Hand-over after visiting a trailer builder, who speaks for many of our table customers.

They have modular welding tables and fixture parts in two hole systems, 28 mm and 16 mm, and want to mix them. They need a reduction bushing that lets a 16 mm ball-lock clamping bolt work in a 28 mm hole or slot. Mostly they bolt a 28 mm part onto a 16 mm table. Now and then a 16 mm part goes onto a 28 mm table.

What it must fit:
- System 28: holes and slots 28 +0.2 mm, plate 25 mm thick, edges broken by 1 mm.
- System 16: holes 16 +0.2 mm, plate 12 mm thick, with a 2 mm, 45 degree chamfer underneath for the bolt's balls.
- Their present 16 mm bolts, made to grip two 12 mm plates. Collars are 22.5 mm across, handwheels up to 24 mm. They won't buy longer bolts.

What it must do:
- Go in and come out by hand.
- Take the bolt's full rated pull of 10 kN, in a hole or across a slot, without bending.
- Hold a 16.00 mm bolt within 0.15 mm of the centre of a 28.00 mm hole.
- Let the two plates clamp face to face.
- Stand no more than 6 mm off the plate and be no more than 40 mm across, so that stops and squares fit beside it.
- Live indoors among grit and spatter, with a wipe of oil now and then.

We expect 3,000 a year, in lots of a few hundred. Works cost should stay under 8 euros, or they will drill out old parts instead.

We have CNC milling and turning, sawing, laser cutting, bending, welding and grinding in house. Castings, forgings, mouldings, springs, heat treatment and surface finishes come from regular suppliers.

# The design

**What the two hole systems settle**

The outside has to suit a 28 mm hole and the inside a 16 mm bolt. The main load is the bolt's 10 kN along the axis. Friction between the clamped plates takes side load first. Only after a slip does the bolt bear on the bore and the body on the hole.

The slot is the hard case. A round hole supports the bushing all the way round, but a slot supports it on two sides only.

**A flange, so that the pull reaches the plate**

A loose sleeve is the cheapest adapter, but nothing would stop it in the 28 mm hole. The bolt would press the sleeve against the table below and leave the 28 mm part unclamped. So the bushing gets a flange that rests on the plate.

The body is 24 mm long in a 25 mm plate. Its end stays 1 mm inside, so the plates meet each other and not the bushing.

**A seat sunk to suit the bolts they own**

The simplest flanged bushing has a 16 mm bore right through, with the bolt's collar on the flange. The bolt would then have to grip 5 + 25 + 12 = 42 mm. Theirs grip 24 mm, so that layout loses.

Instead, a recess opens from the flange face and ends in a flat seat 12 mm from the plate's far face. The bolt now grips 12 + 12 = 24 mm, as it does on two system 16 plates. Measured from the flange face, the recess is 5 + 25 - 12 = 18 mm deep.

The recess is 24.35 mm across, which gives a 24 mm handwheel 0.175 mm a side. The flat of the seat runs from about 20.1 to 23.5 mm. A 22.5 mm collar covers about 82 mm² of it, so 10,000 / 82 = 122 MPa.

**The thin wall beside the recess**

The pull passes from the seat to the flange through a wall that is (27.94 - 24.4) / 2 - 0.04 = 1.73 mm at its thinnest, with the recess at its largest and 0.04 mm off centre. Its section is then about 146 mm², so plain tension is 10,000 / 146 = 68 MPa. That is small, but the flange is held outside the wall's line, which adds bending.

I estimate 175 MPa in the wall over a round hole and 485 MPa over a slot with 1 mm edges. Both figures are still to be proved by a pull test.

Room for a 25 mm collar with the same clearance would thin the wall to 1.23 mm. Resistance to bending falls with the square of thickness, to about half, so I stop at a 24 mm handwheel.

**How wide the flange must be over a slot**

Take a slot at its widest, 28.2 mm, with 1 mm edges. The plate then starts to support the flange 15.1 mm from the centre. A 36 mm flange with 0.5 mm rim chamfers keeps two segments in contact, 57 mm² together, and 10,000 / 57 = 175 MPa. A 32 mm flange would keep less than 4 mm², and the pressure would pass 2,500 MPa.

Going to the full 40 mm would spread the load further, but it needs a thicker bar and more cutting. 36 mm comes out of 38 mm bar. The flange is 5 mm thick, inside the 6 mm allowed.

**Steel that arrives strong enough**

Plain structural steel bar (S355) yields at about 350 MPa. It would do in a round hole but start to yield over a slot. 42CrMo4 bar, bought quenched and tempered to about 30 HRC, yields at about 750 MPa. With a factor of 1.5 that allows 500 MPa, against the estimated 485, which is too close to settle on an estimate.

Hardening after turning would give more strength, but the thin wall could distort and the fits would need grinding. With 8 euros to spend, I leave out those two extra steps. Treated bar can be turned straight to size.

**Fits that a lathe can hold**

The body is 27.96 ±0.02 mm, so it has 0.02 to 0.26 mm of play across the hole's tolerance. The bore is 16.06 ±0.04 mm, and its position to the body is held within 0.05 mm. Both are turned to Ra 1.6.

The recess is 24.35 ±0.05 mm, also to Ra 1.6, and its position to the body is held within 0.08 mm. Under general limits of ±0.2 mm, a 24.5 mm recess could thin the wall to 1.62 mm, even with no run-out. Over a slot that gives 485 × (1.73 / 1.62)² = 553 MPa, more than the 500 allowed. The closer band still starts at 24.3 mm, so the handwheel's least clearance is the same.

For a 16.00 mm bolt in a 28.00 mm hole the worst offsets are 0.03 mm in the hole, 0.025 mm between bore and body, and 0.05 mm in the bore. That makes about 0.11 mm.

Chamfers of 1 mm at the small end lead the body into the hole and the bolt into the bore. The shoulder's corner has a 0.4 mm radius, which clears the 1 mm edge of the hole.

**Working from the other end**

To put a 16 mm part on a 28 mm table, the bushing goes in from the back of the plate. The bolt passes through the part and enters the small end. Its balls spread in the recess and need something to pull on. A 2 mm, 45 degree chamfer between seat and bore copies the underside of a system 16 hole. It also guides the bolt's tip when the bolt comes from the flange end.

**Two chuckings from bar**

The finished piece is 71 g (9.0 cm³ at 7.85 g/cm³). A 29 mm length of 38 mm bar weighs about 260 g, so some 190 g turns to chips. At 3,000 a year that is about 570 kg of chips, too little to justify forging dies.

- First chucking: face, drill, turn the body, shoulder and rim, finish the bore, part off. The bore and body are cut in one hold, so they run true to each other.
- Second chucking: soft jaws, bored in place so that the recess runs true to the body, grip the 11 mm at the small end, where the ring is mostly about 6 mm thick. The flange is faced to length, then the recess, seat and chamfers are cut. The jaws never squeeze the thin wall.

**Black oxide and oil**

Zinc of 8 microns would add 0.016 mm to the diameter and use up most of the 0.02 mm minimum play. Black oxide is about 2 microns thick, needs no masking, and holds oil. The through bore drains the bath. The finish is bought in, and so is the bar.

**Assembly and use**

There is nothing to assemble. The piece is gauged, oiled and packed. At the table, the user pushes it in until the flange seats, lines it up with the 16 mm hole, and puts in and tightens the bolt. Slackening the bolt frees both.

**Check against the brief**

- Fits system 28 by hand: met in a clean hole, 0.02 to 0.26 mm play. With grit in the hole: to be tested.
- Takes their bolts: met for grip and clearance. Grip is 24 mm, and a 24 mm handwheel on centre has 0.15 mm a side with the recess at its smallest. Bore play and the position limits can take 0.05 + 0.025 + 0.04 = 0.115 mm of that, which leaves an upright bolt 0.035 mm. Turning a handwheel that sits down in the recess: to be tested, once we know how tall theirs are, as fingers reach only what stands out of the 18 mm recess.
- Bolt within 0.15 mm of centre: met, about 0.11 mm. A hole at 28.2 mm adds 0.1 mm.
- Plates clamp face to face: met, the body ends 1 mm short, or 0.7 mm at the bushing's worst tolerances.
- 6 mm high, 40 mm across: met, 5 and 36 mm.
- 10 kN without bending: to be tested, in a hole and over a slot. The limits on the recess keep the wall at 1.73 mm or more all round, where the estimate over a slot is 485 MPa against the 500 allowed. A 3% margin on an estimate proves nothing, so the slot case needs a detailed stress calculation before release. If it passes 500, the flange must be thicker (6 mm is allowed) or the steel stronger.
- Use from both ends: the geometry allows it; ball marks are to be tested.
- Indoor life with oil: to be tested.
- 8 euros: not costed; bar, machine time and blackening have yet to be priced. Treated bar, two chuckings and no grinding serve it.

Still open: over a slot, the skin of the 0.4 mm shoulder corner is likely to yield locally at the first full tightening. Repeated tightening could then start a crack, so the corner's fatigue life must be worked out, and its radius enlarged if that falls short.

Weak spots I accept:
- Slots with 2 mm edges keep the 1.5 factor only up to about 8 kN.
- The balls will mark the chamfer, which is only about 30 HRC, so regular use from the small end will wear it.
- In a slot the bushing can slide lengthwise until it is clamped.
- The oxide won't stop rust outdoors.

design.py (build123d, millimetres) builds the pieces and their assembly, and ends with product, the parts list, where each made piece names the folder of its shop programs. Its other words: bodies: what moves as one, the first standing still; order: each copy with the way it comes from, and how far; stands: false if it is held, hung or bolted down; mounted: what a wall, door or bench holds; part_of: the larger machine; carries: the load of its use; yearly: how many are made in a year; spec: the ratings, loads, sizes and flows of such a product; tolerances: datums, sizes and fits that matter, by piece.

FILE: design.py
"""Flanged reduction bushing: fits a 16 mm clamping bolt to a 28 mm welding table hole or slot."""
from build123d import *


HEIGHT = 29
FLANGE_D = 36
FLANGE_T = 5
TABLE_HOLE_D = 28  # welding table system 28: hole 28 +0.2 in a 25 mm plate
BODY_PLAY = 0.04  # slides in by hand
BODY_D = TABLE_HOLE_D - BODY_PLAY
BODY_L = HEIGHT - FLANGE_T  # ends 1 mm inside the plate, so the plates clamp on each other
BOLT_D = 16  # welding table system 16: hole 16 +0.2 for the clamping bolt
BORE_PLAY = 0.06  # middle of the bore's band
BORE_D = BOLT_D + BORE_PLAY
RECESS_D = 24.35  # clears a bolt's collar and handwheel up to 24 across, or its locking balls
RECESS_L = 18  # seat 12 from the plate's far face, like a system 16 plate
BALL_CHAMFER = 2  # as under a system 16 hole: the balls of a bolt put in at the small end pull on it
BORE_L = HEIGHT - RECESS_L - BALL_CHAMFER
SEAT_R = 0.4  # corner of the flat seat
LEAD_IN = 1  # chamfers at the small end
RIM_CHAMFER = 0.5
MOUTH_CHAMFER = 0.5  # at the mouth of the recess
SHOULDER_R = 0.4  # clears the rounded mouth of the table hole

CLAMP_N = 10000


def make_bushing():
    """Stands on its flange, small end up."""
    with BuildPart() as bushing:
        # Flange
        with BuildSketch():
            Circle(FLANGE_D / 2)
        extrude(amount=FLANGE_T)
        chamfer(bushing.edges().filter_by(GeomType.CIRCLE), RIM_CHAMFER)

        # Body
        with BuildSketch(Plane.XY.offset(FLANGE_T)):
            Circle(BODY_D / 2)
        extrude(amount=BODY_L)
        shoulder = bushing.faces().filter_by(Plane.XY).sort_by(Axis.Z)[1]
        fillet(shoulder.inner_wires().edges(), SHOULDER_R)

        # Bore for the bolt
        Hole(BORE_D / 2)

        # Recess, open to the flange face, with a flat seat for the bolt's collar
        with BuildSketch():
            Circle(RECESS_D / 2)
        extrude(amount=RECESS_L, mode=Mode.SUBTRACT)
        seat = bushing.faces().filter_by(Plane.XY).sort_by(Axis.Z)[-2]
        fillet(seat.outer_wire().edges(), SEAT_R)
        seat = bushing.faces().filter_by(Plane.XY).sort_by(Axis.Z)[-2]
        chamfer(seat.inner_wires().edges(), BALL_CHAMFER)
        flange_face = bushing.faces().sort_by(Axis.Z)[0]
        chamfer(flange_face.inner_wires().edges(), MOUTH_CHAMFER)

        # Lead-ins for the table hole and the bolt
        small_end = bushing.faces().sort_by(Axis.Z)[-1]
        chamfer(small_end.edges(), LEAD_IN)
    return bushing.part


if __name__ == "__main__":
    assembly = Compound(children=[
        Location((0, 0, 0)) * make_bushing(),  # Bushing-1
    ])

ON_SHOULDER = [(BODY_D + FLANGE_D) / 4, 0, FLANGE_T]
ON_BODY = [BODY_D / 2, 0, HEIGHT - BODY_L / 2]
ON_BORE = [BORE_D / 2, 0, HEIGHT - BORE_L / 2]
ON_RECESS = [RECESS_D / 2, 0, RECESS_L / 2]
SEAT_CENTRE = [0, 0, RECESS_L]
CLAMP_WAY = [0, 0, 1]  # the bolt pulls the seat toward the small end

product = {
    "name": "Welding table reduction bushing, 28 to 16",
    "yearly": 3000,
    "part_of": "modular welding table",
    "pieces": {
        # Bar as sold, quenched and tempered to about 30 HRC: the wall at the flange carries the bolt's whole pull
        "Bushing": {"folder": "bushing", "material": "alloy steel 42CrMo4", "finish": "blackened steel"},
    },
    "bodies": {"bushing": ["Bushing-1"]},
    "order": [{"put": ["Bushing-1"]}],
    # Bolted down in use: the plate holds the shoulder, and the wall between shoulder and seat is in tension
    "stands": False,
    "mounted": ["Bushing-1"],
    "carries": [{"on": ["Bushing-1"], "newtons": CLAMP_N, "way": CLAMP_WAY}],
    "spec": {
        "size": [FLANGE_D, FLANGE_D, HEIGHT],
        "grams": 71,
        "mates": [["Bushing-1", "weld bolt 28"], ["Bushing-1", "weld table 16"]],
        "loads": [{"on": "Bushing-1", "newtons": CLAMP_N, "way": CLAMP_WAY, "at": SEAT_CENTRE}],
    },
    "tolerances": {
        "Bushing": {
            "general": "ISO 2768-mK",
            "datums": [ON_SHOULDER, ON_BODY],
            "features": [
                {"at": ON_BODY, "size": [-0.02, 0.02], "ra": 1.6},
                {"at": ON_BORE, "size": [-0.04, 0.04], "position": 0.05, "ra": 1.6},
                # Keeps the wall beside the recess at 1.73 or more all round
                {"at": ON_RECESS, "size": [-0.05, 0.05], "position": 0.08, "ra": 1.6},
            ],
        },
    },
}
